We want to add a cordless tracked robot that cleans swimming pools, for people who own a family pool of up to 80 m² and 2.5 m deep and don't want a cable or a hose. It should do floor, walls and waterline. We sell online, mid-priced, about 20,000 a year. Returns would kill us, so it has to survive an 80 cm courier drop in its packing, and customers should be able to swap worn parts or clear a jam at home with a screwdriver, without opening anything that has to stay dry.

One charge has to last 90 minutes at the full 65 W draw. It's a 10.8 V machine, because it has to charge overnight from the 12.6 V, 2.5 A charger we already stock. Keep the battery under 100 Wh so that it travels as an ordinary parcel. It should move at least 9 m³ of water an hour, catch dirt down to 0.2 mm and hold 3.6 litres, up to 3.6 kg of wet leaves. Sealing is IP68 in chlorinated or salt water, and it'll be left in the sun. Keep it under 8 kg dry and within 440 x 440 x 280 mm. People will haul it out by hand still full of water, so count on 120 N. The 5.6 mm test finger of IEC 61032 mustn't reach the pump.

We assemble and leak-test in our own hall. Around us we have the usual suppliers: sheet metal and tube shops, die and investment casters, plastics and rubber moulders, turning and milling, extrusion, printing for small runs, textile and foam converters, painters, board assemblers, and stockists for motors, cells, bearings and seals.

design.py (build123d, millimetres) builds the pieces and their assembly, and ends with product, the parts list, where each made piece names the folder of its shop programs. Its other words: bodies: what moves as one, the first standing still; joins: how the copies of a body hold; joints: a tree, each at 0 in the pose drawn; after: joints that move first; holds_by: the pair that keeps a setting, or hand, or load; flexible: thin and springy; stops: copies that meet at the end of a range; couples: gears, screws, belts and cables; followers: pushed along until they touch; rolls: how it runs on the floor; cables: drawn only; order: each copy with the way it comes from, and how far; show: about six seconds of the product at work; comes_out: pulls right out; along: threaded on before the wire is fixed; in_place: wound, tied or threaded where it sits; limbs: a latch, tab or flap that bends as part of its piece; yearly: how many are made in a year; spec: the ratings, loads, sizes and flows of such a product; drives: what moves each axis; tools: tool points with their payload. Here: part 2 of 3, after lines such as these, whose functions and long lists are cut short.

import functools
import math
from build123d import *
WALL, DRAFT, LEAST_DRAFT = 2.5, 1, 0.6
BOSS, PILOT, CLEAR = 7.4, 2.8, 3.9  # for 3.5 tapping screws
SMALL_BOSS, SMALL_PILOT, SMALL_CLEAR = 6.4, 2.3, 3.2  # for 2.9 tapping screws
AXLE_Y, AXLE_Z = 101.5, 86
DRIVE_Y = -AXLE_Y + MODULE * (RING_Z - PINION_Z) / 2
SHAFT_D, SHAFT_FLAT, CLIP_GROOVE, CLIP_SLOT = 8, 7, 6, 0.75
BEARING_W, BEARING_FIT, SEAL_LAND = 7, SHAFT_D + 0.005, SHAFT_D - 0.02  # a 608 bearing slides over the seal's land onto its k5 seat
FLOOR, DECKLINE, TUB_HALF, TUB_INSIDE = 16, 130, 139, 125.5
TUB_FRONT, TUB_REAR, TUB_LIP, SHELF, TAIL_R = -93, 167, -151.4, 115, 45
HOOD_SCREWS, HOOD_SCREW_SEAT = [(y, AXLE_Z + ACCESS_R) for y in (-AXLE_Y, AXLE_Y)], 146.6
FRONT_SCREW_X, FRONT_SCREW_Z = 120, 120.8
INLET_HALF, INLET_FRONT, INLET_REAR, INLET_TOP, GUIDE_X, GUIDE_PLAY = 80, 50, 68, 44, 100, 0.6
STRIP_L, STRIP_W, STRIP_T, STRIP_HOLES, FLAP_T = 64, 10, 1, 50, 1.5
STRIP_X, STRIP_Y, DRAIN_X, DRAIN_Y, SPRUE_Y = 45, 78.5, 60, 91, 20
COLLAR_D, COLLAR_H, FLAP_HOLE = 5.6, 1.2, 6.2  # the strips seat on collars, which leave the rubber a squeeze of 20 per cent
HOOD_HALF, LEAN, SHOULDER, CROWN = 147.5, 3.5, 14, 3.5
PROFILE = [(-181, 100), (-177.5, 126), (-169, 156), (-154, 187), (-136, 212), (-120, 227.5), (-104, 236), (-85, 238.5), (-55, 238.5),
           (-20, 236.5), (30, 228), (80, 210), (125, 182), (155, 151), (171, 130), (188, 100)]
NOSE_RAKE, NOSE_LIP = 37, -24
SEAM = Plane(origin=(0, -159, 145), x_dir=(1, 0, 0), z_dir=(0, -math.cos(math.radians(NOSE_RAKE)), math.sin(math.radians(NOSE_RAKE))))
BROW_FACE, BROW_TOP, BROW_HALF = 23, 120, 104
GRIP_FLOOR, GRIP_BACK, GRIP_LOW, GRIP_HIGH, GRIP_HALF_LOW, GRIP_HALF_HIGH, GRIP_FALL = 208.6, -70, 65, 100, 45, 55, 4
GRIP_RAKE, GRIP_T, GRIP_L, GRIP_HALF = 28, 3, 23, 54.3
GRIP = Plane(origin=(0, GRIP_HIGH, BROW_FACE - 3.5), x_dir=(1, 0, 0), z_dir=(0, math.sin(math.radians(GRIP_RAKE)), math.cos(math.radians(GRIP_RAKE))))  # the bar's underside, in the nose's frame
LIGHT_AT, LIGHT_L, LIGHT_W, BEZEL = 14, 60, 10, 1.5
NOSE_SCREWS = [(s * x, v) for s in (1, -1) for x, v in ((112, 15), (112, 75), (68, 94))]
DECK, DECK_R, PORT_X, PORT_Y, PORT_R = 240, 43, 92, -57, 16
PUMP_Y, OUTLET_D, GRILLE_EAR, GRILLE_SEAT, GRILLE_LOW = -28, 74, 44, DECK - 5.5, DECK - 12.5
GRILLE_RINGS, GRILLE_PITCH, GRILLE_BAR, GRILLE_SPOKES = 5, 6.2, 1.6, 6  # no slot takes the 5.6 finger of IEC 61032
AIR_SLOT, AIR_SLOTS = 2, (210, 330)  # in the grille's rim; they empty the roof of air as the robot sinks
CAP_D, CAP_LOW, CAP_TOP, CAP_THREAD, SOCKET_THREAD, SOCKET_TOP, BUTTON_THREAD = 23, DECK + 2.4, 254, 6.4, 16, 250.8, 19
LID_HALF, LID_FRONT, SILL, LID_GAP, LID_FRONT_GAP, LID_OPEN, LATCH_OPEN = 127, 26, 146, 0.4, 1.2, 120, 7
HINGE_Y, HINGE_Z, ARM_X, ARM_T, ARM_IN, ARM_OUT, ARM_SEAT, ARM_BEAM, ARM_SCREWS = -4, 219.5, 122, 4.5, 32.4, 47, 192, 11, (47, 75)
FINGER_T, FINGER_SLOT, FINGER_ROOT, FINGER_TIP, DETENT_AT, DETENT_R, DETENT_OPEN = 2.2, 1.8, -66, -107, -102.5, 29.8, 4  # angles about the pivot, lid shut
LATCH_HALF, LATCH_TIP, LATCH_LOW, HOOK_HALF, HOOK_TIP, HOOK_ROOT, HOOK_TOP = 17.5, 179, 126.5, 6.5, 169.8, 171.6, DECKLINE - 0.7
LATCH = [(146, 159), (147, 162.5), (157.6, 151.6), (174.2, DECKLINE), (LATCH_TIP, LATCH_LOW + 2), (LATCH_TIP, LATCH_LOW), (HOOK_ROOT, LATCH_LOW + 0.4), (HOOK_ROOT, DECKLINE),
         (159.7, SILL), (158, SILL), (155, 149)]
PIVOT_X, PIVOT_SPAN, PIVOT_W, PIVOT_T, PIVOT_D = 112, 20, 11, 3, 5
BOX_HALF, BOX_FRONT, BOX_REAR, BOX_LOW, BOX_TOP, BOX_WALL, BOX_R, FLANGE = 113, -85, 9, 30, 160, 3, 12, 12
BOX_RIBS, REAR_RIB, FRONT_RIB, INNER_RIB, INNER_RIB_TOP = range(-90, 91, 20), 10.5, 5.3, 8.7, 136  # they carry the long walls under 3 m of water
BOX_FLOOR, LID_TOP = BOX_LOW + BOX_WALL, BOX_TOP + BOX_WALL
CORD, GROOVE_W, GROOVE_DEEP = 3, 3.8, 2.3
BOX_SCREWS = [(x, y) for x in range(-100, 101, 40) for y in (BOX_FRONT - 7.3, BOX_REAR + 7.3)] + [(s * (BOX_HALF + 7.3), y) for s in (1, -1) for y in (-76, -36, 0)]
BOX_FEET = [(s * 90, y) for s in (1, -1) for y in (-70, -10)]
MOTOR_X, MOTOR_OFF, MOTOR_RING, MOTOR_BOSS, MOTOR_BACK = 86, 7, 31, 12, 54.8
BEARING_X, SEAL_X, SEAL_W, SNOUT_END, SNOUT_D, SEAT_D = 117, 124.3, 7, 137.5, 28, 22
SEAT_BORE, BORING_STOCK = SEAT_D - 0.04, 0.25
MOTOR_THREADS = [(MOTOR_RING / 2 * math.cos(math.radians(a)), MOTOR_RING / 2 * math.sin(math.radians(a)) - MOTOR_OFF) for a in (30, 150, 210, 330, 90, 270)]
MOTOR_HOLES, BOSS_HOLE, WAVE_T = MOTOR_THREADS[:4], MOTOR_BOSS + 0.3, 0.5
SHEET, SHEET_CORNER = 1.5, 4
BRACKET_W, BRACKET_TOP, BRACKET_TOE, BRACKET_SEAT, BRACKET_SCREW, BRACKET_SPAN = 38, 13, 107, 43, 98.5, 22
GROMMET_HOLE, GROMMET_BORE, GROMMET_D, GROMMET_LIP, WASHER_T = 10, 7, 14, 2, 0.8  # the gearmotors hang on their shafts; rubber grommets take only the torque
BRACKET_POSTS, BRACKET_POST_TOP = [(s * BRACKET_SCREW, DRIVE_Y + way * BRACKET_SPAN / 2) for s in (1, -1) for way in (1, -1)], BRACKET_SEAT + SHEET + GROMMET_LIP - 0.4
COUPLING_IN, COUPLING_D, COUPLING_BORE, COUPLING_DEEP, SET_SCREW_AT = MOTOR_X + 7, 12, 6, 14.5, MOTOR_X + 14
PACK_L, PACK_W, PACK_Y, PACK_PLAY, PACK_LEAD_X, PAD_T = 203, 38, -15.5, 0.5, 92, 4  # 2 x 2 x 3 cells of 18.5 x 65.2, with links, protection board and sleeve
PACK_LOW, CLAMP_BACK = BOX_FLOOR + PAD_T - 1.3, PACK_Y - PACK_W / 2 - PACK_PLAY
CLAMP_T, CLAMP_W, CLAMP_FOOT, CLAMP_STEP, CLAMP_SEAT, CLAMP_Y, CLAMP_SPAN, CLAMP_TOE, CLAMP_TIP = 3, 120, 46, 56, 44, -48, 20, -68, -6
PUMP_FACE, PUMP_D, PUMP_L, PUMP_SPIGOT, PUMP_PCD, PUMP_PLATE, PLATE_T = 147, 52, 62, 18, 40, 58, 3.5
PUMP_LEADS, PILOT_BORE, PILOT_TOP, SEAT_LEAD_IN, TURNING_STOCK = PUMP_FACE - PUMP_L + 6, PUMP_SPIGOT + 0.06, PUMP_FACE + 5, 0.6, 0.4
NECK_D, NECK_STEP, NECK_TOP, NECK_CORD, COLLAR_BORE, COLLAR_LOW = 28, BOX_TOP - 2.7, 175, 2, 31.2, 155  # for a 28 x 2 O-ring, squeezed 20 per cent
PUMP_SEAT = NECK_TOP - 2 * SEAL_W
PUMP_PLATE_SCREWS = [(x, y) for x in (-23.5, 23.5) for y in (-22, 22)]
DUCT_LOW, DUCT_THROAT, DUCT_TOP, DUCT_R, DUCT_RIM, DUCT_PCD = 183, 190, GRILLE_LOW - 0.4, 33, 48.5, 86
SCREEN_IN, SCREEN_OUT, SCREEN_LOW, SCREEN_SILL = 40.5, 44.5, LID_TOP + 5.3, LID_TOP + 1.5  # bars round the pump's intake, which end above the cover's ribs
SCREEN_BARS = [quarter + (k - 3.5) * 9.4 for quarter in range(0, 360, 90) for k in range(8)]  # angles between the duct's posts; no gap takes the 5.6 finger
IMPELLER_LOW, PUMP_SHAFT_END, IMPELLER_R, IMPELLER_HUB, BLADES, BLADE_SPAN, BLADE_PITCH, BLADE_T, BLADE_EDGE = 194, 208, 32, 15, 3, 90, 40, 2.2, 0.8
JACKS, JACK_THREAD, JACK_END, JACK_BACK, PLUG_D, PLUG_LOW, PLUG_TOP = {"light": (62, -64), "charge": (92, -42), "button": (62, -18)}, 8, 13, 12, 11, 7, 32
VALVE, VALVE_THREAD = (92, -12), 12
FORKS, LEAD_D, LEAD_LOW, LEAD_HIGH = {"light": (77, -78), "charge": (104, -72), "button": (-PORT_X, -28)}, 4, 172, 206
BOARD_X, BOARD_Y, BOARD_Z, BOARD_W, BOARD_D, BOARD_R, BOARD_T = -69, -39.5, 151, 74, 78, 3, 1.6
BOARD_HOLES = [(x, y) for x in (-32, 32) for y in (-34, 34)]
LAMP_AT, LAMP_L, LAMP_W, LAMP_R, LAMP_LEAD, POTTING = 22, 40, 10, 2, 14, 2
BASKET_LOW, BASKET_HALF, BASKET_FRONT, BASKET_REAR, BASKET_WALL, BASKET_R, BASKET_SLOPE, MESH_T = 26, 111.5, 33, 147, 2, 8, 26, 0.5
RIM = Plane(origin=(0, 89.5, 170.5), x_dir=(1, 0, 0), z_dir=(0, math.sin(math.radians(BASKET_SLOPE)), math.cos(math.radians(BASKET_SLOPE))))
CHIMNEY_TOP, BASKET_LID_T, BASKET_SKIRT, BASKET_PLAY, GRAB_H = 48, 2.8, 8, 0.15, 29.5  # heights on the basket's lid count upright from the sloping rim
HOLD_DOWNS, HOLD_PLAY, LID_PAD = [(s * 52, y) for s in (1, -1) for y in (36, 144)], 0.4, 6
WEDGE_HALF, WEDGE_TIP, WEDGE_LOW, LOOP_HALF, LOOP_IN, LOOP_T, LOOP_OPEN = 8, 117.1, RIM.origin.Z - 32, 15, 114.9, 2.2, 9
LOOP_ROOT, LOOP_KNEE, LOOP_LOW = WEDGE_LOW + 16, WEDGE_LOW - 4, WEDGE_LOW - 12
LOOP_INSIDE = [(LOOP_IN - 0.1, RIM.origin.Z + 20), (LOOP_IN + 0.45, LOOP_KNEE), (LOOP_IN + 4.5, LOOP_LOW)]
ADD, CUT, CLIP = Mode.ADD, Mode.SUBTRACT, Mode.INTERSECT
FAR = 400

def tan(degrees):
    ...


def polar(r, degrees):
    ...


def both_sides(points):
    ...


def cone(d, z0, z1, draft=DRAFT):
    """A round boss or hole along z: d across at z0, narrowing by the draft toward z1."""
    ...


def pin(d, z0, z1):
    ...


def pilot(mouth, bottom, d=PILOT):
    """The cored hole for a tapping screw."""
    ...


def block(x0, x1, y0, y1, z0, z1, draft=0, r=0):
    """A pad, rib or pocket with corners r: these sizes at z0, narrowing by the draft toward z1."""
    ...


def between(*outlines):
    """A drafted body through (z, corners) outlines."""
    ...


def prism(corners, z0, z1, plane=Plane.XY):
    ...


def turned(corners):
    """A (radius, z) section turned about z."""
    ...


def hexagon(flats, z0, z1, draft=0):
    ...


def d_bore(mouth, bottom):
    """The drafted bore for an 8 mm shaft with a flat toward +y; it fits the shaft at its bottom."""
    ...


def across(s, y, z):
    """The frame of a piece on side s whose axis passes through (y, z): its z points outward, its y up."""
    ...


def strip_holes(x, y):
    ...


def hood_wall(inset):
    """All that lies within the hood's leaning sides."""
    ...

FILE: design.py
def make_squeegee():
    with BuildPart() as blade:
        with BuildSketch(Plane.YZ):
            Polygon((5.5, 0), (-8, 0), (-7.4, 2 - FLOOR), (-6.4, 2 - FLOOR), (-5.6, -FLAP_T), (5.5, -FLAP_T), align=None)
        extrude(amount=110, both=True)
        with Locations(*strip_holes(STRIP_X, 0)):
            add(pin(FLAP_HOLE, 0, -FLAP_T), mode=CUT)
    return blade.part


# Shell

def skin_section(x, inset, steps=48):
    line = Edge.make_spline([(x, y, z) for y, z in PROFILE])
    points = [line.position_at(k / steps) + line.tangent_at(k / steps).cross(Vector(1, 0, 0)) * inset for k in range(steps + 1)]
    first, last = Vector(x, points[0].Y, 96), Vector(x, points[-1].Y, 96)
    return Wire([Edge.make_spline(points, parameters=[k / steps for k in range(steps + 1)]), Edge.make_line(points[-1], last), Edge.make_line(last, first), Edge.make_line(first, points[0])])


@functools.cache
def skin(inset=0.0):
    """The outer body of nose, hood and lid, or what lies so far inside it."""
    with BuildPart() as body:
        add(Solid.make_loft([skin_section(x, inset + (CROWN if x else 0)) for x in (-155, 0, 155)]))
        add(hood_wall(inset), mode=CLIP)
        fillet([e for e in body.edges() if e.length > 420], SHOULDER - inset)
    return body.part.solid()


def behind_seam(w=0.0):
    return block(-FAR, FAR, -FAR, FAR, w, -FAR).moved(SEAM.location)


def above(z):
    return block(-FAR, FAR, -FAR, FAR, z, FAR)


def deck(inset):
    """The flat island on the roof that carries outlet, button and charging socket."""
    def outline(z, more):
        big, small = DECK_R - inset + more, PORT_R - inset + more
        lead, open_by = math.degrees(math.atan2(PORT_Y - PUMP_Y, PORT_X)), math.degrees(math.acos((DECK_R - PORT_R) / math.hypot(PORT_X, PORT_Y - PUMP_Y)))
        at = lambda s, port, a: Vector(s * (PORT_X * port + polar(small if port else big, a)[0]), (PORT_Y if port else PUMP_Y) + polar(small if port else big, a)[1], z)
        a = lead + open_by
        return Wire([Edge.make_three_point_arc(at(-1, 0, a), at(1, 0, 90), at(1, 0, a)), Edge.make_line(at(1, 0, a), at(1, 1, a)), Edge.make_three_point_arc(at(1, 1, a), at(1, 1, 0), at(1, 1, -90)),
                     Edge.make_line(at(1, 1, -90), at(-1, 1, -90)), Edge.make_three_point_arc(at(-1, 1, -90), at(-1, 1, 0), at(-1, 1, a)), Edge.make_line(at(-1, 1, a), at(-1, 0, a))])
    return Solid.make_loft([outline(222, 2), outline(DECK - inset, 0)], ruled=True)


def grip_pocket(more):
    """The hand's room behind the handle, or that and its wall."""
    rows = (GRIP_FLOOR - more, 49, GRIP_BACK), (225, GRIP_HALF - 0.4, GRIP_BACK + 0.7), (250, GRIP_HALF + 0.4, GRIP_BACK + 1.8)
    return between(*[(z, [(-half - more, -140), (half + more, -140), (half + more, back + more), (-half - more, back + more)]) for z, half, back in rows])


def lid_opening(gap=0.0, front_gap=0.0):
    return block(-LID_HALF + gap, LID_HALF - gap, LID_FRONT + front_gap, 220, SILL, 260, 0, WALL - gap)


def ear_recesses(more):
    """The pockets of the grille's ears, or those and their walls."""
    return [block(s * 28, s * (GRILLE_EAR + 5.4 + more), PUMP_Y - 5.4 - more, PUMP_Y + 5.4 + more, DECK, GRILLE_SEAT - more, DRAFT, 4 + more) for s in (1, -1)]


def hood_holes():
    """What the hood's cavity pierces from above."""
    through = lambda d, x, y: pin(d, DECK - WALL - 0.2, DECK + 1).moved(Pos(x, y, 0))
    holes = [cone(OUTLET_D, DECK + 1, GRILLE_SEAT - WALL - 0.2, LEAST_DRAFT).moved(Pos(0, PUMP_Y)), through(SOCKET_THREAD + 0.3, PORT_X, PORT_Y), through(BUTTON_THREAD + 0.3, -PORT_X, PORT_Y)]
    for (x, v), wide, long, r in [(p, 4.1, 4.6, 1.6) for p in NOSE_SCREWS] + [((0, LAMP_AT + LAMP_LEAD), PLUG_D + 2, PLUG_D + 1, 3)]:  # oval in the slanted wall, so that they need no slides
        p = SEAM.from_local_coords((x, v, -WALL / 2))
        holes.append(block(p.X - wide / 2, p.X + wide / 2, p.Y - long / 2, p.Y + long / 2, p.Z + long + 1.4, p.Z - long - 1.4, LEAST_DRAFT * (long > 5), r))
    return holes


def hood_side_hole(s, y, z, reach=0):
    return turned([(0, HOOD_SCREW_SEAT - 3), (CLEAR / 2, HOOD_SCREW_SEAT - 3), (CLEAR / 2, HOOD_SCREW_SEAT), (3.6, HOOD_SCREW_SEAT), (3.6, 150 + reach), (0, 150 + reach)]).moved(across(s, y, z))


def hood_tab_hole(x, reach=0):
    return pin(CLEAR, -4 - reach, 0.5).moved(Pos(x, TUB_LIP, FRONT_SCREW_Z) * Rot(-90, 0, 0))


def make_hood():
    inside = skin(WALL / 2) & behind_seam(-WALL / 2)
    with BuildPart() as room:
        add(skin(WALL) & behind_seam(-WALL))
        add(deck(WALL))
        add(grip_pocket(WALL), mode=CUT)
    with BuildPart() as ribs:
        add(block(-150, 150, TUB_LIP - WALL - 0.25, TUB_LIP + 0.25, 160, DECKLINE, LEAST_DRAFT))
        with Locations(*both_sides([(PIVOT_X, HINGE_Y + way * PIVOT_SPAN / 2) for way in (1, -1)])):
            add(cone(SMALL_BOSS + 0.8, 240, HINGE_Z + PIVOT_T / 2))
            add(pilot(HINGE_Z, HINGE_Z + 11.5, SMALL_PILOT), mode=CUT)
        for s in (1, -1):  # stops for the open lid, and fins that lead the rising basket past the opening's edge
            add(block(s * (ARM_X - 4), s * (ARM_X + 4), HINGE_Y + 24, HINGE_Y + 26.5, 240, HINGE_Z + 3, DRAFT))
            add(block(s * 85 - 1.2, s * 85 + 1.2, LID_FRONT - 10, LID_FRONT, 235, 192, LEAST_DRAFT))
    with BuildPart() as hood:
        add(skin() & behind_seam())
        add(deck(0))
        add(grip_pocket(0), mode=CUT)
        add(room.part, mode=CUT)
        add(ribs.part & inside)
        add(above(DECKLINE), mode=CLIP)
        for x in (-FRONT_SCREW_X, FRONT_SCREW_X):
            add(block(x - 11, x + 11, TUB_LIP - WALL + 0.07, TUB_LIP - 0.07, DECKLINE, FRONT_SCREW_Z - 8, LEAST_DRAFT))
            add(hood_tab_hole(x), mode=CUT)
        add(ear_recesses(WALL))
        add(ear_recesses(0), mode=CUT)
        with Locations(*both_sides([(GRILLE_EAR, PUMP_Y)])):
            add(cone(BOSS, GRILLE_SEAT, GRILLE_SEAT - 10))
            add(pilot(GRILLE_SEAT, GRILLE_SEAT - 8), mode=CUT)
        add([lid_opening(), *hood_holes(), *[hood_side_hole(s, y, z) for s in (1, -1) for y, z in HOOD_SCREWS]], mode=CUT)
    return hood.part


@functools.cache
def brow(inset):
    """The handle's arch, in the nose's frame: it rises from the nose's top edge and fades out to both sides."""
    def section(x):
        fade = (x / BROW_HALF) ** 2
        top, face, r = BROW_TOP - inset - 17 * fade, BROW_FACE - inset - 9 * fade ** 2, 9 - inset
        points = [(72, -3), (72, face - 5), (92 - inset, face), (top - r, face), (top - r * 0.293, face - r * 0.293), (top - 0.2, face - r), (top + 0.4, -3)]
        p = [Vector(x, v, w) for v, w in points]
        return Wire([*[Edge.make_line(p[k], p[k + 1]) for k in (0, 1, 2)], Edge.make_three_point_arc(*p[3:6]), Edge.make_line(p[5], p[6]), Edge.make_line(p[6], p[0])])
    return Solid.make_loft([section(BROW_HALF * k / 3) for k in range(-3, 4)])


def grip_window(more):
    """The hand opening in the nose's frame; its floor falls a little toward the hood."""
    def outline(w):
        low, top = GRIP_LOW - more * 1.25 + (BROW_FACE - w) * tan(NOSE_RAKE - GRIP_FALL), GRIP_HIGH + more + (w - BROW_FACE) * tan(DRAFT)
        half = lambda v: GRIP_HALF_LOW + more + (v - GRIP_LOW) * (GRIP_HALF_HIGH - GRIP_HALF_LOW) / (GRIP_HIGH - GRIP_LOW) + (w - BROW_FACE) * tan(DRAFT)
        return w, [(-half(low), low), (half(low), low), (half(top), top), (-half(top), top)]
    return between(outline(-1), outline(BROW_FACE + 4))


def under_bar():
    """The fingers' way under the handle's bar, and the notches by which the air leaves the nose."""
    ends = lambda half, v0, v1: [(-half, v0), (half, v0), (half, v1), (-half, v1)]
    way = between((-1, ends(GRIP_HALF + 0.25, GRIP_HIGH - 2, BROW_TOP + 2)), (BROW_FACE, ends(GRIP_HALF, GRIP_HIGH - 2, BROW_TOP + 2))) & block(-FAR, FAR, -FAR, FAR, 0, -FAR).moved(GRIP.location)
    return way.fuse(block(-GRIP_HALF - 5, GRIP_HALF + 5, GRIP_HIGH + 6, GRIP_HIGH + 11, -1, 5, 2)).solid()


def light_slot(more, w0, w1, draft=0):
    half = LIGHT_W / 2 + more
    return block(-half, half, LIGHT_AT - LIGHT_L / 2 - more, LIGHT_AT + LIGHT_L / 2 + more, w0, w1, draft, half - 0.6)


@functools.cache
def nose_skin(inset=0.0):
    return skin(inset).transform_shape(SEAM.forward_transform)


def nose_outline():
    return block(-HOOD_HALF - 1, HOOD_HALF + 1, NOSE_LIP, 200, 0, 30, DRAFT, 24)


def make_nose():
    with BuildPart() as outside:
        add(nose_skin())
        add(brow(0))
        add(between(*[(w, [(-GRIP_HALF_LOW - more, GRIP_LOW - more), (GRIP_HALF_LOW + more, GRIP_LOW - more), (GRIP_HALF_HIGH + more, 96), (-GRIP_HALF_HIGH - more, 96)])
                      for w, more in ((BROW_FACE - 4.5, 9), (BROW_FACE - 0.2, 3))]))  # raised frame round the opening
    with BuildPart() as room:
        add(nose_skin(WALL))
        add(brow(WALL))
        add(grip_window(WALL), mode=CUT)
        add([block(s * (GRIP_HALF - 0.3), s * (GRIP_HALF + WALL + 0.3), GRIP_HIGH - 1, BROW_TOP + 2, BROW_FACE + 1, -1, LEAST_DRAFT) for s in (1, -1)], mode=CUT)  # cheeks at the bar's ends
    with BuildPart() as bosses:
        with Locations(*NOSE_SCREWS):
            add(cone(BOSS + 0.4, 30, 0, LEAST_DRAFT))
            add(pilot(0, 30), mode=CUT)
    with BuildPart() as nose:
        add(outside.part)
        add(room.part, mode=CUT)
        add(bosses.part & nose_skin(WALL / 2).fuse(brow(WALL / 2)))
        add(nose_outline(), mode=CLIP)
        add([grip_window(0), under_bar(), light_slot(0, 0, 30), light_slot(BEZEL, 0, 30, -DRAFT).cut(nose_skin(WALL / 2))], mode=CUT)
    return nose.part


def make_grip():  # closes the bar from below and gives the fingers a round face
    """Built in the frame of the bar's underside; its rear edge follows the arch."""
    half, middle, end = GRIP_HALF - 0.15, GRIP_L, GRIP_L - 5.4
    with BuildPart() as grip:
        with BuildSketch():
            with BuildLine():
                Polyline((-half, end), (-half, 0), (half, 0), (half, end))
                ThreePointArc((half, end), (0, middle), (-half, end))
            make_face()
        extrude(amount=-GRIP_T)
        fillet(grip.edges().group_by(Axis.Z)[0].sort_by(SortBy.LENGTH)[-2:], GRIP_T - 0.4)
        with Locations(*both_sides([(GRIP_HALF - 2, 0)])):  # they place it in the bar for welding
            add(block(-0.9, 0.9, 3.4, end - 4, 0, 1.5, 10))
    return grip.part


def make_light_window():
    with BuildPart() as window:
        add(light_slot(3.4, 0, 24, DRAFT) & nose_skin(WALL))
        add(light_slot(-0.1, 0, 30, 0) & nose_skin())
        add(light_slot(1.4, 0, 24, DRAFT) & nose_skin(WALL + 1.3), mode=CUT)
        for v in (LAMP_AT - LAMP_L / 2 + 1, LAMP_AT + LAMP_L / 2 - 1):  # ribs that seat the light board
            add(block(-7, 7, v - 0.8, v + 0.8, 24, POTTING + BOARD_T, LEAST_DRAFT) & nose_skin(WALL + 0.6))
    return window.part


def make_light_board():
    with BuildPart() as board:
        with BuildSketch():
            RectangleRounded(LAMP_W, LAMP_L, LAMP_R)
        extrude(amount=BOARD_T)
    return board.part


def make_potting():
    return light_slot(1.4, 0, POTTING, DRAFT)


def latch_window():
    return block(-HOOK_HALF, HOOK_HALF, HOOK_TIP - 2, HOOK_ROOT, HOOK_TOP, 160)


def make_lid():
    spine = prism([(ARM_SCREWS[0], 232), (ARM_SCREWS[0], ARM_SEAT + 0.3), (ARM_SCREWS[1] + 4.5, ARM_SEAT + 0.3), (ARM_SCREWS[1] + 25, ARM_SEAT - 12), (145, 158), (145, 232)], -2, 2, Plane.YZ)
    with BuildPart() as ribs:
        with Locations(*both_sides([(ARM_X, 0)])):  # ribs that spread the hinge's moment along the lid
            add(spine & block(-1.6, 1.6, 0, 150, 232, 155, LEAST_DRAFT))
        for x, y in HOLD_DOWNS:  # level feet that keep the basket on the inlet and its lid on the rim
            add(block(x - 1.2, x + 1.2, y - 6, y + 6, pad_top(y) + 35, pad_top(y) + HOLD_PLAY, LEAST_DRAFT))
        with Locations(*both_sides([(ARM_X, y) for y in ARM_SCREWS])):
            add(cone(BOSS + 0.7, 232, ARM_SEAT, LEAST_DRAFT))
            add(pilot(ARM_SEAT, 232), mode=CUT)
    with BuildPart() as lid:
        add(skin() & lid_opening(LID_GAP, LID_FRONT_GAP))
        add(skin(WALL), mode=CUT)
        add(ribs.part & skin(WALL / 2))
        add(prism(LATCH, -LATCH_HALF, LATCH_HALF, Plane.YZ))
        add(latch_window(), mode=CUT)
        add(prism([(HOOK_TIP, HOOK_TOP), (HOOK_ROOT + 0.5, HOOK_TOP), (HOOK_ROOT + 0.5, LATCH_LOW + 0.4), (HOOK_ROOT, LATCH_LOW + 0.4), (HOOK_TIP, HOOK_TOP - 0.5)],
                  0.5 - HOOK_HALF, HOOK_HALF - 0.5, Plane.YZ))
    return lid.part


def arm_boss(y):
    """The frame of an arm's boss: z runs up the screw from under its head."""
    return Pos(y - HINGE_Y, ARM_SEAT - ARM_BEAM - HINGE_Z, 0) * Rot(-90, 0, 0)


def arm_hole(y, reach=0):
    mouth = CLEAR / 2 + ARM_BEAM * tan(LEAST_DRAFT)
    return turned([(0, -1 - reach), (mouth, -1 - reach), (mouth, 0), (CLEAR / 2, ARM_BEAM + 0.2), (0, ARM_BEAM + 0.2)]).moved(arm_boss(y))


def make_hinge_arm():
    seat, (first, last) = ARM_SEAT - HINGE_Z, (y - HINGE_Y for y in ARM_SCREWS)
    top, low = seat - 0.3, seat - ARM_BEAM + 0.3
    with BuildPart() as arm:
        with BuildSketch():
            with BuildLine():
                inner, outer = (CenterArc((0, 0), r, -LID_OPEN - 6, LID_OPEN - 54) for r in (ARM_IN, ARM_OUT))
                Line(inner @ 0, outer @ 0), Line(inner @ 1, outer @ 1)
            make_face()
            Polygon((0, 3), (0, -5), (ARM_IN, -10), polar(ARM_OUT, -6), (ARM_IN + 1, 3), align=None, rotation=-LID_OPEN)  # spoke, which meets the stop
            Polygon(inner @ 1, polar(ARM_IN + 1, -80), polar(ARM_OUT - 0.3, -80), (first - 5, low), (last, low), (last, top), (ARM_IN - 10, top), align=None)  # beam
            Circle(5.2)
            Circle(PIVOT_D / 2 + 0.12, mode=CUT)
            slot = ARM_IN + FINGER_T + FINGER_SLOT / 2  # a spring finger, whose bump clicks over the hood's edge and holds the lid open
            SlotArc(Edge.make_three_point_arc(*[polar(slot, a) for a in (FINGER_ROOT, -90, FINGER_TIP - 1.5)]), FINGER_SLOT, mode=CUT)
            Polygon(*[polar(r, a) for r, a in ((slot, FINGER_TIP), (ARM_IN - 0.5, FINGER_TIP), (ARM_IN - 0.5, FINGER_TIP - 3), (slot, FINGER_TIP - 3))], align=None, mode=CUT)
            Polygon(*[polar(r, DETENT_AT + a) for r, a in ((ARM_IN + 0.5, 6), (DETENT_R, 0.6), (DETENT_R, -0.6), (ARM_IN + 0.5, -4.4))], align=None)
        extrude(amount=ARM_T / 2, both=True)
        for y in ARM_SCREWS:
            add([pin(BOSS + 1, -1, ARM_BEAM + 1).moved(arm_boss(y)) & block(first - 9, last + 9, seat - ARM_BEAM, seat, 0, way * 5, LEAST_DRAFT) for way in (1, -1)])
            add(arm_hole(y), mode=CUT)
    return arm.part


def make_hinge_pivot():
    reach = ARM_X - PIVOT_X - ARM_T / 2 - 0.25
    with BuildPart() as pivot:
        with BuildSketch():
            RectangleRounded(PIVOT_W, PIVOT_SPAN + PIVOT_W, 3)
            with GridLocations(0, PIVOT_SPAN, 1, 2):
                Circle(SMALL_CLEAR / 2, mode=CUT)
        extrude(amount=PIVOT_T / 2, both=True)
        with Locations(Rot(0, 90, 0)):
            add(turned([(0, 2), (2, 2), (PIVOT_D / 2, reach - 1.5), (3.4, reach - 1.4), (3.4, reach), (PIVOT_D / 2, reach), (PIVOT_D / 2, reach + 5), (PIVOT_D / 2 - 0.5, reach + 5.5), (0, reach + 5.5)]))
    return pivot.part


def make_grille():  # it unscrews from above, and the impeller then comes out through the duct
    outer, low = OUTLET_D / 2 - 0.25, GRILLE_SEAT
    with BuildPart() as grille:
        add(turned([(DUCT_R + 0.8, GRILLE_LOW), (outer - 0.15, GRILLE_LOW), (outer, low), (outer - 0.1, DECK), (DUCT_R + 0.8, DECK), (DUCT_R + 0.6, low)]))
        for k in range(GRILLE_RINGS):
            r, half = (k + 0.55) * GRILLE_PITCH, GRILLE_BAR / 2
            add(turned([(r - half, low), (r + half, low), (r + half - 0.1, DECK), (r - half + 0.1, DECK)]))
        with PolarLocations(0, GRILLE_SPOKES):
            add(block(GRILLE_PITCH / 2, DUCT_R + 2, -0.9, 0.9, low, DECK, DRAFT))
        with PolarLocations(GRILLE_EAR, 2):
            add(block(DUCT_R + 1.5 - GRILLE_EAR, 5, -5, 5, low, low + WALL, DRAFT))
            add(pin(CLEAR, low, DECK), mode=CUT)
        add([block(DUCT_R - 1, DUCT_R + 5, -AIR_SLOT / 2, AIR_SLOT / 2, GRILLE_LOW - 1, DECK - WALL, LEAST_DRAFT).rotate(Axis.Z, a) for a in AIR_SLOTS], mode=CUT)
        fillet(grille.edges().filter_by(lambda e: abs(e.center().X) > GRILLE_EAR + 4.5 and abs(e.center().Y) > 4.5), 3.7)
    return grille.part


def cap_core():
    return cone(SOCKET_THREAD - 1, CAP_LOW, CAP_TOP - 2, LEAST_DRAFT)


def make_charging_cap():
    with BuildPart() as cap:
        add(cone(CAP_D - 1.8, CAP_LOW, CAP_TOP))
        fillet(cap.edges().group_by(Axis.Z)[-1], 1)
        with PolarLocations(CAP_D / 2 - 1.1, 16):
            add(cone(2.2, CAP_LOW, CAP_TOP - 1.2))
        add([pin(SOCKET_THREAD, CAP_LOW, CAP_LOW + CAP_THREAD), cap_core()], mode=CUT)  # M16 x 1 for the socket
    return cap.part


def make_cap_seal():
    with BuildPart() as seal:
        with BuildSketch():
            Circle(SOCKET_THREAD / 2 - 0.65)
        extrude(amount=FLAP_T)
    return seal.part


# Sealed box and pump

def box_body(more, z0, z1, draft=0):
    return block(-BOX_HALF - more, BOX_HALF + more, BOX_FRONT - more, BOX_REAR + more, z0, z1, draft, BOX_R + more)


def box_outline(more, z):
    return box_body(more, z, z + 1).faces().sort_by(Axis.Z)[0].outer_wire()


def seal_seat(floor, mouth, stock):
    """The seat of a 608 bearing and an 8 x 22 x 7 lip seal, with its lead-in: as bored, or as moulded with so much stock."""
    r, lead_in = SEAT_BORE / 2 - stock, 0.7 + stock / tan(20)
    taper = (mouth - lead_in - floor) * tan(LEAST_DRAFT) * bool(stock)
    return turned([(0, floor), (r - taper, floor), (r, mouth - lead_in), (r + lead_in * tan(20), mouth), (0, mouth)])


def box_rib(root, tip, back, crest, draft):
    """An upright rib that thins from its root to its tip, where its crest has fallen back by the draft."""
    def outline(z):
        half, y = 0.55 + abs(z - tip) * tan(0.55), crest - math.copysign(abs(z - root) * tan(draft), crest - back)
        return z, [(-half, back), (half, back), (half, y), (-half, y)]
    return between(outline(root), outline(tip))


def make_motor_box(stock=0):
    under = BOX_TOP - 4.3
    with BuildPart() as box:
        add(box_body(0, BOX_TOP, BOX_LOW, DRAFT))
        fillet(box.edges().group_by(Axis.Z)[0], 5)
        add(Solid.make_loft([box_outline(-1, under - 0.3), box_outline(FLANGE - 0.1, under), box_outline(FLANGE, BOX_TOP)], ruled=True))
        for x, y in BOX_SCREWS:
            way = (0 if x > 0 else 180) if abs(x) > BOX_HALF else (90 if y > 0 else 270)
            with Locations(Pos(x, y) * Rot(0, 0, way)):
                add([cone(BOSS, under + 1, BOX_TOP - 12), block(-9, -2, -1, 1, under + 1, BOX_TOP - 11, DRAFT)])
        with Locations(*[(x, 0) for x in BOX_RIBS]):
            for wall, way, deep in ((BOX_REAR, 1, REAR_RIB), (BOX_FRONT, -1, FRONT_RIB)):
                add(box_rib(under + 1, BOX_LOW, wall - way * 8, wall + way * deep, DRAFT))
        with Locations(across(1, DRIVE_Y, AXLE_Z), across(-1, DRIVE_Y, AXLE_Z)):
            add(cone(SNOUT_D + 0.4, BOX_HALF - 3, SNOUT_END, LEAST_DRAFT))
        with Locations(*BOX_FEET):
            add(cone(8.8, BOX_LOW, FLOOR + WALL))
            add(pilot(FLOOR + WALL, BOX_LOW, 3.35), mode=CUT)
        room = box_body(-BOX_WALL, BOX_TOP, BOX_FLOOR, DRAFT)
        add(room.fillet(2, room.edges().group_by(Axis.Z)[0]), mode=CUT)
        add(box_body(0.5 + GROOVE_W / 2, BOX_TOP, BOX_TOP - GROOVE_DEEP, DRAFT).cut(box_body(0.5 - GROOVE_W / 2, BOX_TOP, BOX_TOP - GROOVE_DEEP, -DRAFT)), mode=CUT)
        with Locations(*BOX_SCREWS):
            add(pilot(BOX_TOP, BOX_TOP - 12), mode=CUT)
        with Locations(across(1, DRIVE_Y, AXLE_Z), across(-1, DRIVE_Y, AXLE_Z)):
            add([cone(19.6, BEARING_X, BOX_HALF - 5), seal_seat(BEARING_X, SNOUT_END, stock)], mode=CUT)
        add([box_rib(BOX_FLOOR, INNER_RIB_TOP, BOX_FRONT + 2.6, BOX_FRONT + INNER_RIB, LEAST_DRAFT).moved(Pos(x, 0)) for x in BOX_RIBS[1:-1]])
        with Locations(*BRACKET_POSTS):
            add([cone(GROMMET_HOLE, BOX_FLOOR, BRACKET_SEAT - GROMMET_LIP), cone(GROMMET_BORE + 0.1, BRACKET_SEAT - GROMMET_LIP, BRACKET_POST_TOP, LEAST_DRAFT)])
            add(pilot(BRACKET_POST_TOP, BOX_FLOOR), mode=CUT)
        with Locations(*both_sides([(CLAMP_SPAN / 2, CLAMP_Y)])):  # the clamp's toe stands on ribs, so that its screws aren't pried
            add([cone(BOSS + 0.6, BOX_FLOOR, CLAMP_SEAT), block(-1.1, 1.1, CLAMP_TOE - CLAMP_Y - 1, 0, BOX_FLOOR, CLAMP_SEAT, DRAFT)])
            add(pilot(CLAMP_SEAT, BOX_FLOOR), mode=CUT)
        for x in (-80, -40, 40, 80):  # battery cradle
            add(block(x - 1, x + 1, CLAMP_BACK - 9, CLAMP_BACK, BOX_FLOOR, CLAMP_SEAT + 6, DRAFT))
        for s in (1, -1):
            add(block(s * (PACK_L / 2 + PACK_PLAY), s * (BOX_HALF - 4), PACK_Y - 1.1, PACK_Y + 1.1, BOX_FLOOR, BOX_FLOOR + 25, LEAST_DRAFT))
    return box.part


def make_box_gasket():
    with BuildPart() as gasket:
        path = box_outline(0.5, 0)
        with BuildSketch(Plane(path @ 0, z_dir=path % 0)):
            Circle(CORD / 2)
        sweep(path=path)
    return gasket.part


BOARD = Pos(BOARD_X, BOARD_Y, BOARD_Z) * Rot(180, 0, 0)
DUCT_SCREWS = [polar(DUCT_PCD / 2, a) for a in range(45, 360, 90)]


def make_box_cover():
    at_pump = lambda points: [(x, y + PUMP_Y) for x, y in points]
    with BuildPart() as cover:
        add(box_body(FLANGE, BOX_TOP, LID_TOP, DRAFT))
        add(box_body(-BOX_WALL - 0.25, BOX_TOP, BOX_TOP - 3, 5).cut(box_body(-BOX_WALL - 2.25, BOX_TOP, BOX_TOP - 3, -DRAFT)))  # locating lip
        add(box_body(1.5, LID_TOP, LID_TOP + 5, DRAFT).cut(box_body(-0.5, LID_TOP, LID_TOP + 5, -DRAFT)))
        for x in (-88, -64, -42, 42):
            add(block(x - 1, x + 1, BOX_FRONT - 0.5, BOX_REAR + 0.5, LID_TOP, LID_TOP + 5, DRAFT))
        with Locations((0, PUMP_Y)):  # the collar in which the pump plate's neck is sealed
            bore = COLLAR_BORE / 2
            add(turned([(bore, BOX_TOP), (bore + 0.04, COLLAR_LOW + 1.6), (bore + 0.7, COLLAR_LOW), (bore + WALL, COLLAR_LOW), (bore + WALL + 0.1, BOX_TOP)]))
            add(pin(NECK_D + 0.4, BOX_TOP, LID_TOP), mode=CUT)
            add(turned([(SCREEN_IN, LID_TOP), (SCREEN_OUT, LID_TOP), (SCREEN_OUT, SCREEN_SILL), (SCREEN_IN, SCREEN_SILL)]))  # sill under the duct's bars
        with Locations(*FORKS.values()):  # they pinch the wet leads and keep them from the impeller
            add(block(-4.6, 4.6, -1.1, 1.1, LID_TOP, LEAD_LOW + LEAD_D + 1, DRAFT))
            add(block(0.1 - LEAD_D / 2, LEAD_D / 2 - 0.1, -2, 2, LEAD_LOW - LEAD_D / 2, LEAD_LOW + LEAD_D + 1, -LEAST_DRAFT), mode=CUT)
        with Locations(*at_pump(DUCT_SCREWS)):
            add(cone(BOSS + 0.4, LID_TOP, DUCT_LOW, LEAST_DRAFT))
            add(pilot(DUCT_LOW, LID_TOP + 1), mode=CUT)
        with Locations(*at_pump(PUMP_PLATE_SCREWS)):
            add(cone(BOSS, BOX_TOP, PUMP_FACE + PLATE_T))
            add(pilot(PUMP_FACE + PLATE_T, BOX_TOP + 0.7), mode=CUT)
        with Locations(*[(BOARD_X + x, BOARD_Y + y) for x, y in BOARD_HOLES]):
            add(cone(SMALL_BOSS, BOX_TOP, BOARD_Z))
            add(pilot(BOARD_Z, BOX_TOP, SMALL_PILOT), mode=CUT)
        with Locations(*BOX_SCREWS):
            add(pin(CLEAR, BOX_TOP, LID_TOP), mode=CUT)
        with Locations(*JACKS.values()):
            add(pin(JACK_THREAD + 0.2, BOX_TOP, LID_TOP), mode=CUT)  # for M8 panel sockets
        with Locations(VALVE):
            add(pin(VALVE_THREAD + 0.2, BOX_TOP, LID_TOP), mode=CUT)  # for an M12 relief valve
    return cover.part


def make_motor_bracket():
    seat, face = BRACKET_SEAT - AXLE_Z, MOTOR_X + SHEET
    with BuildPart() as bracket:
        with BuildSketch(Plane.YZ) as section:
            Polygon((BRACKET_TOP, MOTOR_X), (BRACKET_TOP, face), (seat + SHEET, face), (seat + SHEET, BRACKET_TOE), (seat, BRACKET_TOE), (seat, MOTOR_X), align=None)
            fillet(section.vertices().sort_by_distance((seat, MOTOR_X))[0], 2 * SHEET)
            fillet(section.vertices().sort_by_distance((seat + SHEET, face))[0], SHEET)
        extrude(amount=BRACKET_W / 2, both=True)
        fillet([e for e in bracket.edges() if abs(e.length - SHEET) < 0.01], SHEET_CORNER)
        add(pin(BOSS_HOLE, MOTOR_X, face), mode=CUT)
        with Locations(*MOTOR_HOLES):
            add(pin(3.4, MOTOR_X, face), mode=CUT)
        with Locations(*[Pos(way * BRACKET_SPAN / 2, seat, BRACKET_SCREW) * Rot(-90, 0, 0) for way in (1, -1)]):
            add(pin(GROMMET_HOLE, 0, SHEET), mode=CUT)
    return bracket.part

def make_battery_clamp():  # its arm spans all three groups of cells; its foot passes between the gearmotors
    top, back = PACK_LOW + PACK_W, CLAMP_BACK
    with BuildPart() as clamp:
        with BuildSketch(Plane.YZ) as section:
            Polygon((CLAMP_TOE, CLAMP_SEAT), (back, CLAMP_SEAT), (back, top), (CLAMP_TIP, top), (CLAMP_TIP, top + CLAMP_T), (back - CLAMP_T, top + CLAMP_T), (back - CLAMP_T, CLAMP_SEAT + CLAMP_T),
                    (CLAMP_TOE, CLAMP_SEAT + CLAMP_T), align=None)
            for corner, r in (((back, CLAMP_SEAT), 2), ((back - CLAMP_T, top + CLAMP_T), 2), ((back, top), 1), ((back - CLAMP_T, CLAMP_SEAT + CLAMP_T), 1)):
                fillet(section.vertices().sort_by_distance(corner)[0], r * CLAMP_T)
        extrude(amount=CLAMP_W / 2, both=True)
        add([block(s * CLAMP_FOOT / 2, s * CLAMP_W, CLAMP_TOE, CLAMP_TIP, CLAMP_SEAT, CLAMP_STEP) for s in (1, -1)], mode=CUT)
        fillet([e for e in clamp.edges() if abs(e.length - CLAMP_T) < 0.01], SHEET_CORNER)
        with Locations(*both_sides([(CLAMP_SPAN / 2, CLAMP_Y)])):
            add(pin(4, CLAMP_SEAT, CLAMP_SEAT + CLAMP_T), mode=CUT)
    return clamp.part


def make_battery_pad():
    with BuildPart() as pad:
        with BuildSketch():
            RectangleRounded(PACK_L - 8, PACK_W - 7, 3)
        extrude(amount=PAD_T)
    return pad.part


def make_pump_plate(stock=0):
    """It holds the pump motor's spigot and both seals in one bore, and its neck carries the motor's heat out through the cover into the pump's intake.
    As turned, or as cast with so much stock."""
    top, end, slope = PUMP_FACE + PLATE_T, NECK_TOP, tan(2.5)
    neck, seat, pilot_r, relief = NECK_D / 2 + stock, SEAT_BORE / 2 - stock, PILOT_BORE / 2 - stock, PILOT_BORE / 2 + 0.5
    if stock:
        outside = [(neck + (end - NECK_STEP) * slope / 2, NECK_STEP), (neck, end)]
        bores = [(pilot_r - 0.2, PUMP_FACE + 1.3), (pilot_r, PILOT_TOP), (relief, PILOT_TOP), (relief + 0.4, PUMP_SEAT + stock), (seat - (end - PUMP_SEAT) * slope, PUMP_SEAT + stock), (seat, end)]
    else:
        outside = [(neck, NECK_STEP), (neck, end - 2 * SEAT_LEAD_IN), (neck - SEAT_LEAD_IN, end)]
        bores = [(pilot_r, PUMP_FACE + 0.7), (pilot_r, PILOT_TOP), (relief, PILOT_TOP), (relief + 0.4, PUMP_SEAT), (seat, PUMP_SEAT), (seat, end - SEAT_LEAD_IN), (seat + SEAT_LEAD_IN / 2, end)]
    with BuildPart() as plate:
        add(block(-PUMP_PLATE / 2, PUMP_PLATE / 2, 1.5 - PUMP_PLATE / 2, PUMP_PLATE / 2 - 1.5, PUMP_FACE, top, 2, 4))
        add(cone(COLLAR_BORE - 0.2, top, NECK_STEP, 1.5))
        fillet(plate.edges().filter_by(GeomType.CIRCLE).filter_by(lambda e: e.radius > neck).sort_by(Axis.Z)[0], 0.5)
        add(turned([(0, NECK_STEP), *outside, (0, end)]))
        add(turned([(0, PUMP_FACE), (PILOT_BORE / 2 + 0.7, PUMP_FACE), *bores, (0, end)]), mode=CUT)
        with PolarLocations(PUMP_PCD / 2, 4):
            add(cone(4.8, top, PUMP_FACE, 3), mode=CUT)
        with Locations(*PUMP_PLATE_SCREWS):
            add(cone(4.4, top, PUMP_FACE, 3), mode=CUT)
    return plate.part


def make_main_board():
    with BuildPart() as board:
        with BuildSketch():
            RectangleRounded(BOARD_W, BOARD_D, BOARD_R)
            with Locations(*BOARD_HOLES):
                Circle(SMALL_CLEAR / 2, mode=CUT)
        extrude(amount=BOARD_T)
    return board.part


def make_duct():
    throat, rim = DUCT_THROAT, DUCT_RIM
    with BuildPart() as duct:
        with BuildSketch(Plane.XZ):
            with BuildLine():
                RadiusArc((DUCT_R, throat), (DUCT_R + 6, DUCT_LOW), -7.1)
                Polyline((DUCT_R + 6, DUCT_LOW), (rim, DUCT_LOW), (rim - 0.1, DUCT_LOW + WALL), (DUCT_R + 6, DUCT_LOW + WALL))
                RadiusArc((DUCT_R + 6, DUCT_LOW + WALL), (DUCT_R + 3, throat), 5.5)
                Polyline((DUCT_R + 3, throat), (DUCT_R + 2.55, DUCT_TOP), (DUCT_R + 0.45, DUCT_TOP), (DUCT_R, throat))
            make_face()
        revolve(axis=Axis.Z)
        with Locations(*DUCT_SCREWS):
            add(pin(CLEAR, DUCT_LOW, DUCT_LOW + WALL), mode=CUT)
        add([block(SCREEN_IN, SCREEN_OUT, -1.5, 1.5, DUCT_LOW + 1, SCREEN_LOW, LEAST_DRAFT).rotate(Axis.Z, a) for a in SCREEN_BARS])  # they keep fingers from the impeller
    return duct.part


def blade_height(degrees):
    return IMPELLER_LOW + 3 + BLADE_PITCH * degrees / 360


def blade_thickness(degrees):
    """A blade's section is a lens: thickest in the middle, faired to a land at the leading and trailing edges."""
    return BLADE_T - (BLADE_T - BLADE_EDGE) * (2 * degrees / BLADE_SPAN - 1) ** 2


def helicoid(r0, r1, start, end, low, high, steps=6):
    """A body swept clockwise round z between two radii; low and high give its heights at each angle."""
    angles = [start + (end - start) * k / steps for k in range(steps + 1)]
    return Solid.make_loft([Wire.make_polygon([(*polar(r, -a), z) for r, z in ((r0, low(a)), (r1, low(a)), (r1, high(a)), (r0, high(a)))]) for a in angles])


def make_impeller():
    with BuildPart() as impeller:
        with PolarLocations(0, BLADES):
            add(helicoid(IMPELLER_HUB / 2 - 2, IMPELLER_R, 0, BLADE_SPAN, lambda a: blade_height(a) - blade_thickness(a) / 2, lambda a: blade_height(a) + blade_thickness(a) / 2))
        add(cone(IMPELLER_HUB, IMPELLER_LOW, PUMP_SHAFT_END + WALL, LEAST_DRAFT))
        add([d_bore(IMPELLER_LOW, PUMP_SHAFT_END), pin(4.3, PUMP_SHAFT_END, PUMP_SHAFT_END + WALL)], mode=CUT)
    return impeller.part


# Basket

def basket_body(inset, low=BASKET_LOW):
    more = (low - BASKET_LOW) * tan(DRAFT) - inset
    return block(-BASKET_HALF - more, BASKET_HALF + more, BASKET_FRONT - more, BASKET_REAR + more, low, 215, -DRAFT, BASKET_R + more)


def rim_height(y):
    return RIM.origin.Z - (y - RIM.origin.Y) * tan(BASKET_SLOPE)


def basket_wall(way):
    """The inner face of the wall on that side, seen from outside: y up from the basket's bottom, z outward."""
    out, middle = Vector(*polar(1, way)), (BASKET_FRONT + BASKET_REAR) / 2
    reach = (BASKET_HALF if way % 180 == 0 else BASKET_REAR - middle) - BASKET_WALL
    return Plane(Vector(0, middle, BASKET_LOW) + out * reach, x_dir=Vector(0, 0, 1).cross(out), z_dir=out - Vector(0, 0, tan(DRAFT)))


def basket_field(way):
    """Half width of a wall's meshed field, and its top edge."""
    wall = basket_wall(way)
    return (47 if way % 180 == 0 else 103), lambda u: rim_height(wall.from_local_coords((u, 130, 0)).Y) - BASKET_LOW - 17


def basket_windows(way):
    (half, top), windows = basket_field(way), []
    columns, bar = (2, 2 * WEDGE_HALF + 4) if way % 180 == 0 else (4, 6)
    step = (2 * half - 10 + bar) / columns
    for k in range(columns):
        u0, u1 = -half + 5 + k * step, -half + 5 - bar + (k + 1) * step
        windows += [[(u0, 14), (u1, 14), (u1, 56), (u0, 56)], [(u0, 62), (u1, 62), (u1, top(u1) - 5), (u0, top(u0) - 5)]]
    return [prism(w, -0.5, BASKET_WALL + 0.5, basket_wall(way)) for w in windows]


def make_basket():
    floor = BASKET_LOW + BASKET_WALL
    chimney = lambda more, z0, z1, draft=DRAFT: block(-INLET_HALF - more, INLET_HALF + more, INLET_FRONT - more, INLET_REAR + more, z0, z1, draft, 3.5 + more)
    with BuildPart() as basket:
        add(basket_body(0))
        fillet(basket.edges().group_by(Axis.Z)[0], 5)
        room = basket_body(BASKET_WALL, floor)
        add(room.fillet(3, room.edges().group_by(Axis.Z)[0]), mode=CUT)
        split(bisect_by=RIM, keep=Keep.BOTTOM)
        add(chimney(WALL + 0.3 + BASKET_WALL, floor, CHIMNEY_TOP))
        with Locations(*strip_holes(STRIP_X, STRIP_Y)):
            add([cone(BOSS + 0.4, floor, CHIMNEY_TOP), block(-0.9, 0.9, -7, -2, floor, CHIMNEY_TOP, LEAST_DRAFT), cone(COLLAR_D, CHIMNEY_TOP, CHIMNEY_TOP + COLLAR_H)])
            add([pilot(CHIMNEY_TOP + COLLAR_H, CHIMNEY_TOP - 10), cone(3.8, BASKET_LOW, CHIMNEY_TOP - 10)], mode=CUT)
        add([chimney(WALL + 0.3, BASKET_LOW, CHIMNEY_TOP), chimney(WALL + 1.6, BASKET_LOW, BASKET_LOW + 2.6, 30)], mode=CUT)  # with a lead-in
        add([w for way in (0, 90, 180, 270) for w in basket_windows(way)], mode=CUT)
        for s in (1, -1):  # pointed wedges for the lid's catches
            level = lambda z, x, half: (z, [(s * (BASKET_HALF + 1.5), RIM.origin.Y - half), (s * x, RIM.origin.Y - half + 0.1), (s * x, RIM.origin.Y + half - 0.1), (s * (BASKET_HALF + 1.5), RIM.origin.Y + half)])
            add(between(level(WEDGE_LOW, WEDGE_TIP, WEDGE_HALF), level(WEDGE_LOW + 1, WEDGE_TIP, WEDGE_HALF), level(WEDGE_LOW + 10, BASKET_HALF + 1.8, WEDGE_HALF / 2)))
    return basket.part


def mesh_outline(way):
    half, top = basket_field(way)
    return [(-half, 9), (half, 9), (half, top(half)), (-half, top(-half))]


def mesh(corners):
    with BuildPart() as panel:
        with BuildSketch():
            Polygon(*corners, align=None)
        extrude(amount=MESH_T)
    return panel.part


LID_MESH = [(-106, -58.5), (106, -58.5), (106, 58.5), (-106, 58.5)]


def make_side_mesh():
    return mesh(mesh_outline(0))


def make_front_mesh():
    return mesh(mesh_outline(270))


def make_rear_mesh():
    return mesh(mesh_outline(90))


def make_lid_mesh():
    return mesh(LID_MESH)


def rim_outline(inset, high):
    """The basket's outline at its rim, so far inside its outer face and so far above the rim."""
    return (basket_body(inset) & Face.make_rect(FAR, FAR, RIM)).faces()[0].outer_wire().moved(Pos(0, 0, high))


def round_rim(*rows):
    """A body through (inset, high) outlines."""
    return Solid.make_loft([rim_outline(*row) for row in rows], ruled=True)


def over_rim(*rows):
    """A body through (x0, x1, y0, y1, high) rectangles that slope with the rim."""
    return Solid.make_loft([Wire.make_polygon([(x, y, rim_height(y) + high) for x, y in ((x0, y0), (x1, y0), (x1, y1), (x0, y1))]) for x0, x1, y0, y1, high in rows], ruled=True)


def pad_top(y):
    return rim_height(y - LID_PAD) + BASKET_LID_T + 0.2


def catch_loop(s):
    """A springy loop that drops over a wedge of the basket, with a tab for the finger."""
    middle = RIM.origin.Y
    section = [(s * x, z) for x, z in [*LOOP_INSIDE, *[(x + LOOP_T, z) for x, z in LOOP_INSIDE[::-1]]]]
    loop = prism(section, -middle - LOOP_HALF - 1, -middle + LOOP_HALF + 1, Plane.XZ) & block(s * 100, s * 130, middle - LOOP_HALF, middle + LOOP_HALF, LOOP_LOW, FAR / 2, LEAST_DRAFT)
    eye = block(s * 100, s * 130, middle - WEDGE_HALF - 0.6, middle + WEDGE_HALF + 0.6, WEDGE_LOW - 0.2, LOOP_ROOT)
    return loop.cut(eye) & over_rim((-FAR, FAR, 0, FAR / 2, -FAR), (-FAR, FAR, 0, FAR / 2, BASKET_LID_T))


def grab_room():
    front, rear = RIM.origin.Y - 6.2, RIM.origin.Y + 6.2
    return over_rim((-47, 47, front, rear, -1), (-43, 43, front, rear, GRAB_H - 3.4))


def make_basket_lid():
    """Its two skirts take the rim between them: they place the lid, stiffen its edges, and leave no gap wider than the mesh."""
    middle, inside, low = RIM.origin.Y, BASKET_WALL + BASKET_PLAY, -BASKET_SKIRT
    band = lambda x0, x1, half, high: (x0, x1, middle - half, middle + half, high)
    with BuildPart() as lid:
        add(round_rim((-2.5, low), (-2.3, BASKET_LID_T)))
        add([catch_loop(s) for s in (1, -1)])
        add(round_rim((-BASKET_PLAY - 0.7, low), (-BASKET_PLAY, 0)).cut(round_rim((inside + 1.1, low), (inside + 0.12, low + 3), (inside, 0))), mode=CUT)
        add(round_rim((inside + 2, low), (inside + 2.15, 0)), mode=CUT)
        with Locations(*[(x, 0) for x in (-78, -26, 26, 78)]):
            add([over_rim((-23, 23, middle + way * 9, middle + way * 47, 0), (-23.1, 23.1, middle + way * 8.9, middle + way * 47.1, BASKET_LID_T)) for way in (1, -1)], mode=CUT)
        for x, y in HOLD_DOWNS:
            add(block(x - 2, x + 2, y - LID_PAD, y + LID_PAD, pad_top(y) - 10, pad_top(y), DRAFT) & over_rim((-FAR, FAR, 0, FAR / 2, 1), (-FAR, FAR, 0, FAR / 2, FAR)))
        add(over_rim(band(-49.5, 49.5, 6, BASKET_LID_T), band(-45.3, 45.3, 5.6, GRAB_H)))
        add(grab_room(), mode=CUT)
        for s in (1, -1):  # ribs carry the handle's pull out to the catches
            add(over_rim(band(s * 48, s * 114, 1.1, BASKET_LID_T), band(s * 44.5, s * 47, 0.8, GRAB_H - 1)))
    return lid.part


# Bought parts

def pan_screw(d, length, head, high, tip):
    with BuildPart() as screw:
        with BuildSketch(Plane.XZ):
            with BuildLine():
                Polyline((0, high), (0, -length), (0.1 * d if tip > d / 2 else d / 2 - tip, -length), (d / 2, tip - length), (d / 2, 0), (head / 2, 0), (head / 2, high / 2))
                ThreePointArc((head / 2, high / 2), (0.44 * head, 0.8 * high), (0.3 * head, high))
                Line((0.3 * head, high), (0, high))
            make_face()
        revolve(axis=Axis.Z)
        with PolarLocations(0, 2, 0, 180):  # cross recess
            add(prism([(-0.27 * head, high), (0.27 * head, high), (0.1 * head, 0.35 * high), (-0.1 * head, 0.35 * high)], -0.1 * d, 0.1 * d, Plane.XZ), mode=CUT)
    return screw.part


def make_long_screw():
    return pan_screw(3.5, 13, 6.6, 2.9, 2.8)


def make_short_screw():
    return pan_screw(3.5, 9.5, 6.6, 2.9, 2.8)


def make_arm_screw():
    return pan_screw(3.5, 19, 6.6, 2.9, 2.8)


def make_foot_screw():
    return pan_screw(4.2, 13, 8, 3.5, 3.4)


def make_small_screw():
    return pan_screw(2.9, 9.5, 5.5, 2.4, 2.3)


def make_motor_screw():
    return pan_screw(3, 5, 5.6, 2.4, 0.35)


def make_m4_screw():
    return pan_screw(4, 8, 8, 3.1, 0.5)


def make_axle_screw():
    return pan_screw(5, 10, 9.5, 3.7, 0.6)


def make_set_screw():
    with BuildPart() as screw:
        add(turned([(0, 0), (1.5, 0), (1.5, -3.65), (1.15, -4), (0, -4)]))
        add(hexagon(1.5, 0, -1.5), mode=CUT)
    return screw.part


def ring(bore, outside, z0, z1):
    with BuildPart() as part:
        with BuildSketch(Plane.XY.offset(z0)):
            Circle(outside / 2)
            Circle(bore / 2, mode=CUT)
        extrude(amount=z1 - z0)
    return part.part


def make_axle_washer():
    return ring(5.3, 15, 0, 1)


def make_large_washer():
    return ring(3.7, 11, 0, WASHER_T)


def make_grommet():
    with BuildPart() as grommet:
        with Locations((0, 0, -GROMMET_LIP / 2), (0, 0, SHEET + GROMMET_LIP / 2)):
            Cylinder(GROMMET_D / 2, GROMMET_LIP)
        fillet(grommet.edges().filter_by(GeomType.CIRCLE), 0.4 * GROMMET_LIP)
        add(pin(GROMMET_HOLE, 0, SHEET))
        add(pin(GROMMET_BORE, -GROMMET_LIP, SHEET + GROMMET_LIP), mode=CUT)
    return grommet.part


def make_neck_ring():
    with BuildPart() as o_ring:
        Torus((NECK_D + NECK_CORD) / 2, NECK_CORD / 2)
    return o_ring.part


def make_wave_washer():
    return ring(3.2, 7, 0, WAVE_T)


def make_e_clip():
    with BuildPart() as clip:
        add(ring(CLIP_GROOVE, 12, 0, 0.7))
        add(block(-2.6, 2.6, 0, 7, 0, 0.7), mode=CUT)
    return clip.part


def make_bearing_inner():
    return ring(SHAFT_D, 12.5, 0, BEARING_W)


def make_bearing_outer():
    return ring(12.6, SEAT_D, 0, BEARING_W)


def make_shaft_seal():
    with BuildPart() as seal:
        with BuildSketch(Plane.XZ):
            Polygon((10.5, 0), (SEAT_D / 2, 0.7), (SEAT_D / 2, SEAL_W - 0.7), (10.5, SEAL_W), (9.3, SEAL_W), (9, 6.6), (9, 2), (6.1, 2), (5.8, 3), (6.1, 3.9), (6.9, 4.6), (6.5, 6.1), (5.6, 6.6), (4, 5), (5.4, 2),
                    (5, 1.4), (4, 0.5), (4, 0.1), (5.5, 0), align=None)
        revolve(axis=Axis.Z)
    return seal.part


def make_gearmotor():
    with BuildPart() as motor:
        with Locations((0, -MOTOR_OFF)):
            add(turned([(0, 0), (18.5, 0), (18.5, -24), (17.25, -24), (17.25, 1.5 - MOTOR_BACK), (15.75, -MOTOR_BACK), (5, -MOTOR_BACK), (5, -MOTOR_BACK - 2.5), (0, -MOTOR_BACK - 2.5)]))
            add([block(x - 0.25, x + 0.25, -1.5, 1.5, -MOTOR_BACK, -MOTOR_BACK - 6) for x in (-11, 11)])
        add(pin(MOTOR_BOSS, 0, 6))
        add(pin(COUPLING_BORE + 0.06, -6, 6), mode=CUT)
        with Locations(*MOTOR_THREADS):
            add(pin(3, 0, -3.5), mode=CUT)
    return motor.part


def make_gearmotor_shaft():
    with BuildPart() as shaft:
        add(pin(COUPLING_BORE, -5.9, 21))
        chamfer(shaft.edges().group_by(Axis.Z)[-1], 0.5)
        add(block(-4, 4, 2.5, 4, 9, 22), mode=CUT)
    return shaft.part


PUMP_HOLES = [polar(PUMP_PCD / 2, a) for a in range(0, 360, 90)]


def make_pump_motor():
    r = PUMP_D / 2
    with BuildPart() as motor:
        add(turned([(4.05, 4), (PUMP_SPIGOT / 2, 4), (PUMP_SPIGOT / 2, 0), (r - 1, 0), (r, -1), (r, 2 - PUMP_L), (r - 2, -PUMP_L), (8, -PUMP_L), (8, -PUMP_L - 4), (0, -PUMP_L - 4), (0, -PUMP_L + 2), (4.05, -PUMP_L + 2)]))
        with Locations((-r, 0, PUMP_LEADS - PUMP_FACE)):  # the outlet of its two insulated leads
            Box(3, 9, 5)
        with Locations(*PUMP_HOLES):
            add(pin(4, 0, -8), mode=CUT)
    return motor.part


def make_pump_rotor():
    end = PUMP_SHAFT_END - PUMP_FACE
    with BuildPart() as shaft:
        add(pin(SHAFT_D, 2.1 - PUMP_L, end))
        chamfer(shaft.edges().group_by(Axis.Z)[-1], 0.5)
        add([block(-5, 5, SHAFT_FLAT - SHAFT_D / 2, 5, IMPELLER_LOW - PUMP_FACE - 0.5, end), pin(4, end - 9, end)], mode=CUT)
    return shaft.part


def make_battery():
    with BuildPart() as pack:
        with BuildSketch(Plane.YZ), Locations((0, PACK_W / 2)):
            RectangleRounded(PACK_W, PACK_W, 9)
        extrude(amount=PACK_L / 2, both=True)
    return pack.part


def make_desiccant():
    with BuildPart() as bag:
        add(block(-22, 22, -12, 12, 0, 7))
        fillet(bag.edges().filter_by(Axis.X), 3)
    return bag.part


def panel_nut(thread, flats, high):
    with BuildPart() as nut:
        add(hexagon(flats, 0, -high))
        add(pin(thread, 0, -high), mode=CUT)
    return nut.part


def make_jack():
    """A panel socket that goes in from behind, so that its pigtail and board plug pass no hole; z counts from the panel's back."""
    with BuildPart() as jack:
        add([hexagon(13, -1, -4.5), pin(9, -4.5, -JACK_BACK), pin(JACK_THREAD, -1, JACK_END)])
        add(pin(5.6, JACK_END, PLUG_LOW - 0.5), mode=CUT)
    return jack.part


def make_jack_seal():
    return ring(JACK_THREAD + 0.1, 12.5, -1, 0)


def make_jack_nut():
    return panel_nut(JACK_THREAD, 11, WALL)


def make_lead_plug():
    r = PLUG_D / 2
    with BuildPart() as body:
        add(turned([(0, PLUG_LOW), (2.7, PLUG_LOW), (2.7, JACK_END), (JACK_THREAD / 2, JACK_END), (JACK_THREAD / 2, PLUG_LOW), (r, PLUG_LOW), (r, 17), (r - 1, 17), (r - 1, 26), (r - 2.5, PLUG_TOP), (0, PLUG_TOP)]))
    return body.part


def make_relief_valve():
    with BuildPart() as valve:
        add([hexagon(17, 1, 5), cone(15, 5, 9, 5), pin(VALVE_THREAD, 1, -9)])
        add(pin(6, -9, 3), mode=CUT)
        with PolarLocations(7, 4):
            add(block(-2, 2, -2, 2, 5.5, 7), mode=CUT)
    return valve.part


def make_valve_seal():
    return ring(VALVE_THREAD + 0.1, 16, 0, 1)


def make_valve_nut():
    return panel_nut(VALVE_THREAD, 17, 4)


def make_button_body():
    with BuildPart() as body:
        add(turned([(7.35, 2), (9.5, 2), (11, 0.8), (11, 0), (BUTTON_THREAD / 2, 0), (BUTTON_THREAD / 2, -16), (8, -16), (8, -30), (0, -30), (0, -6), (7.35, -6)]))
    return body.part
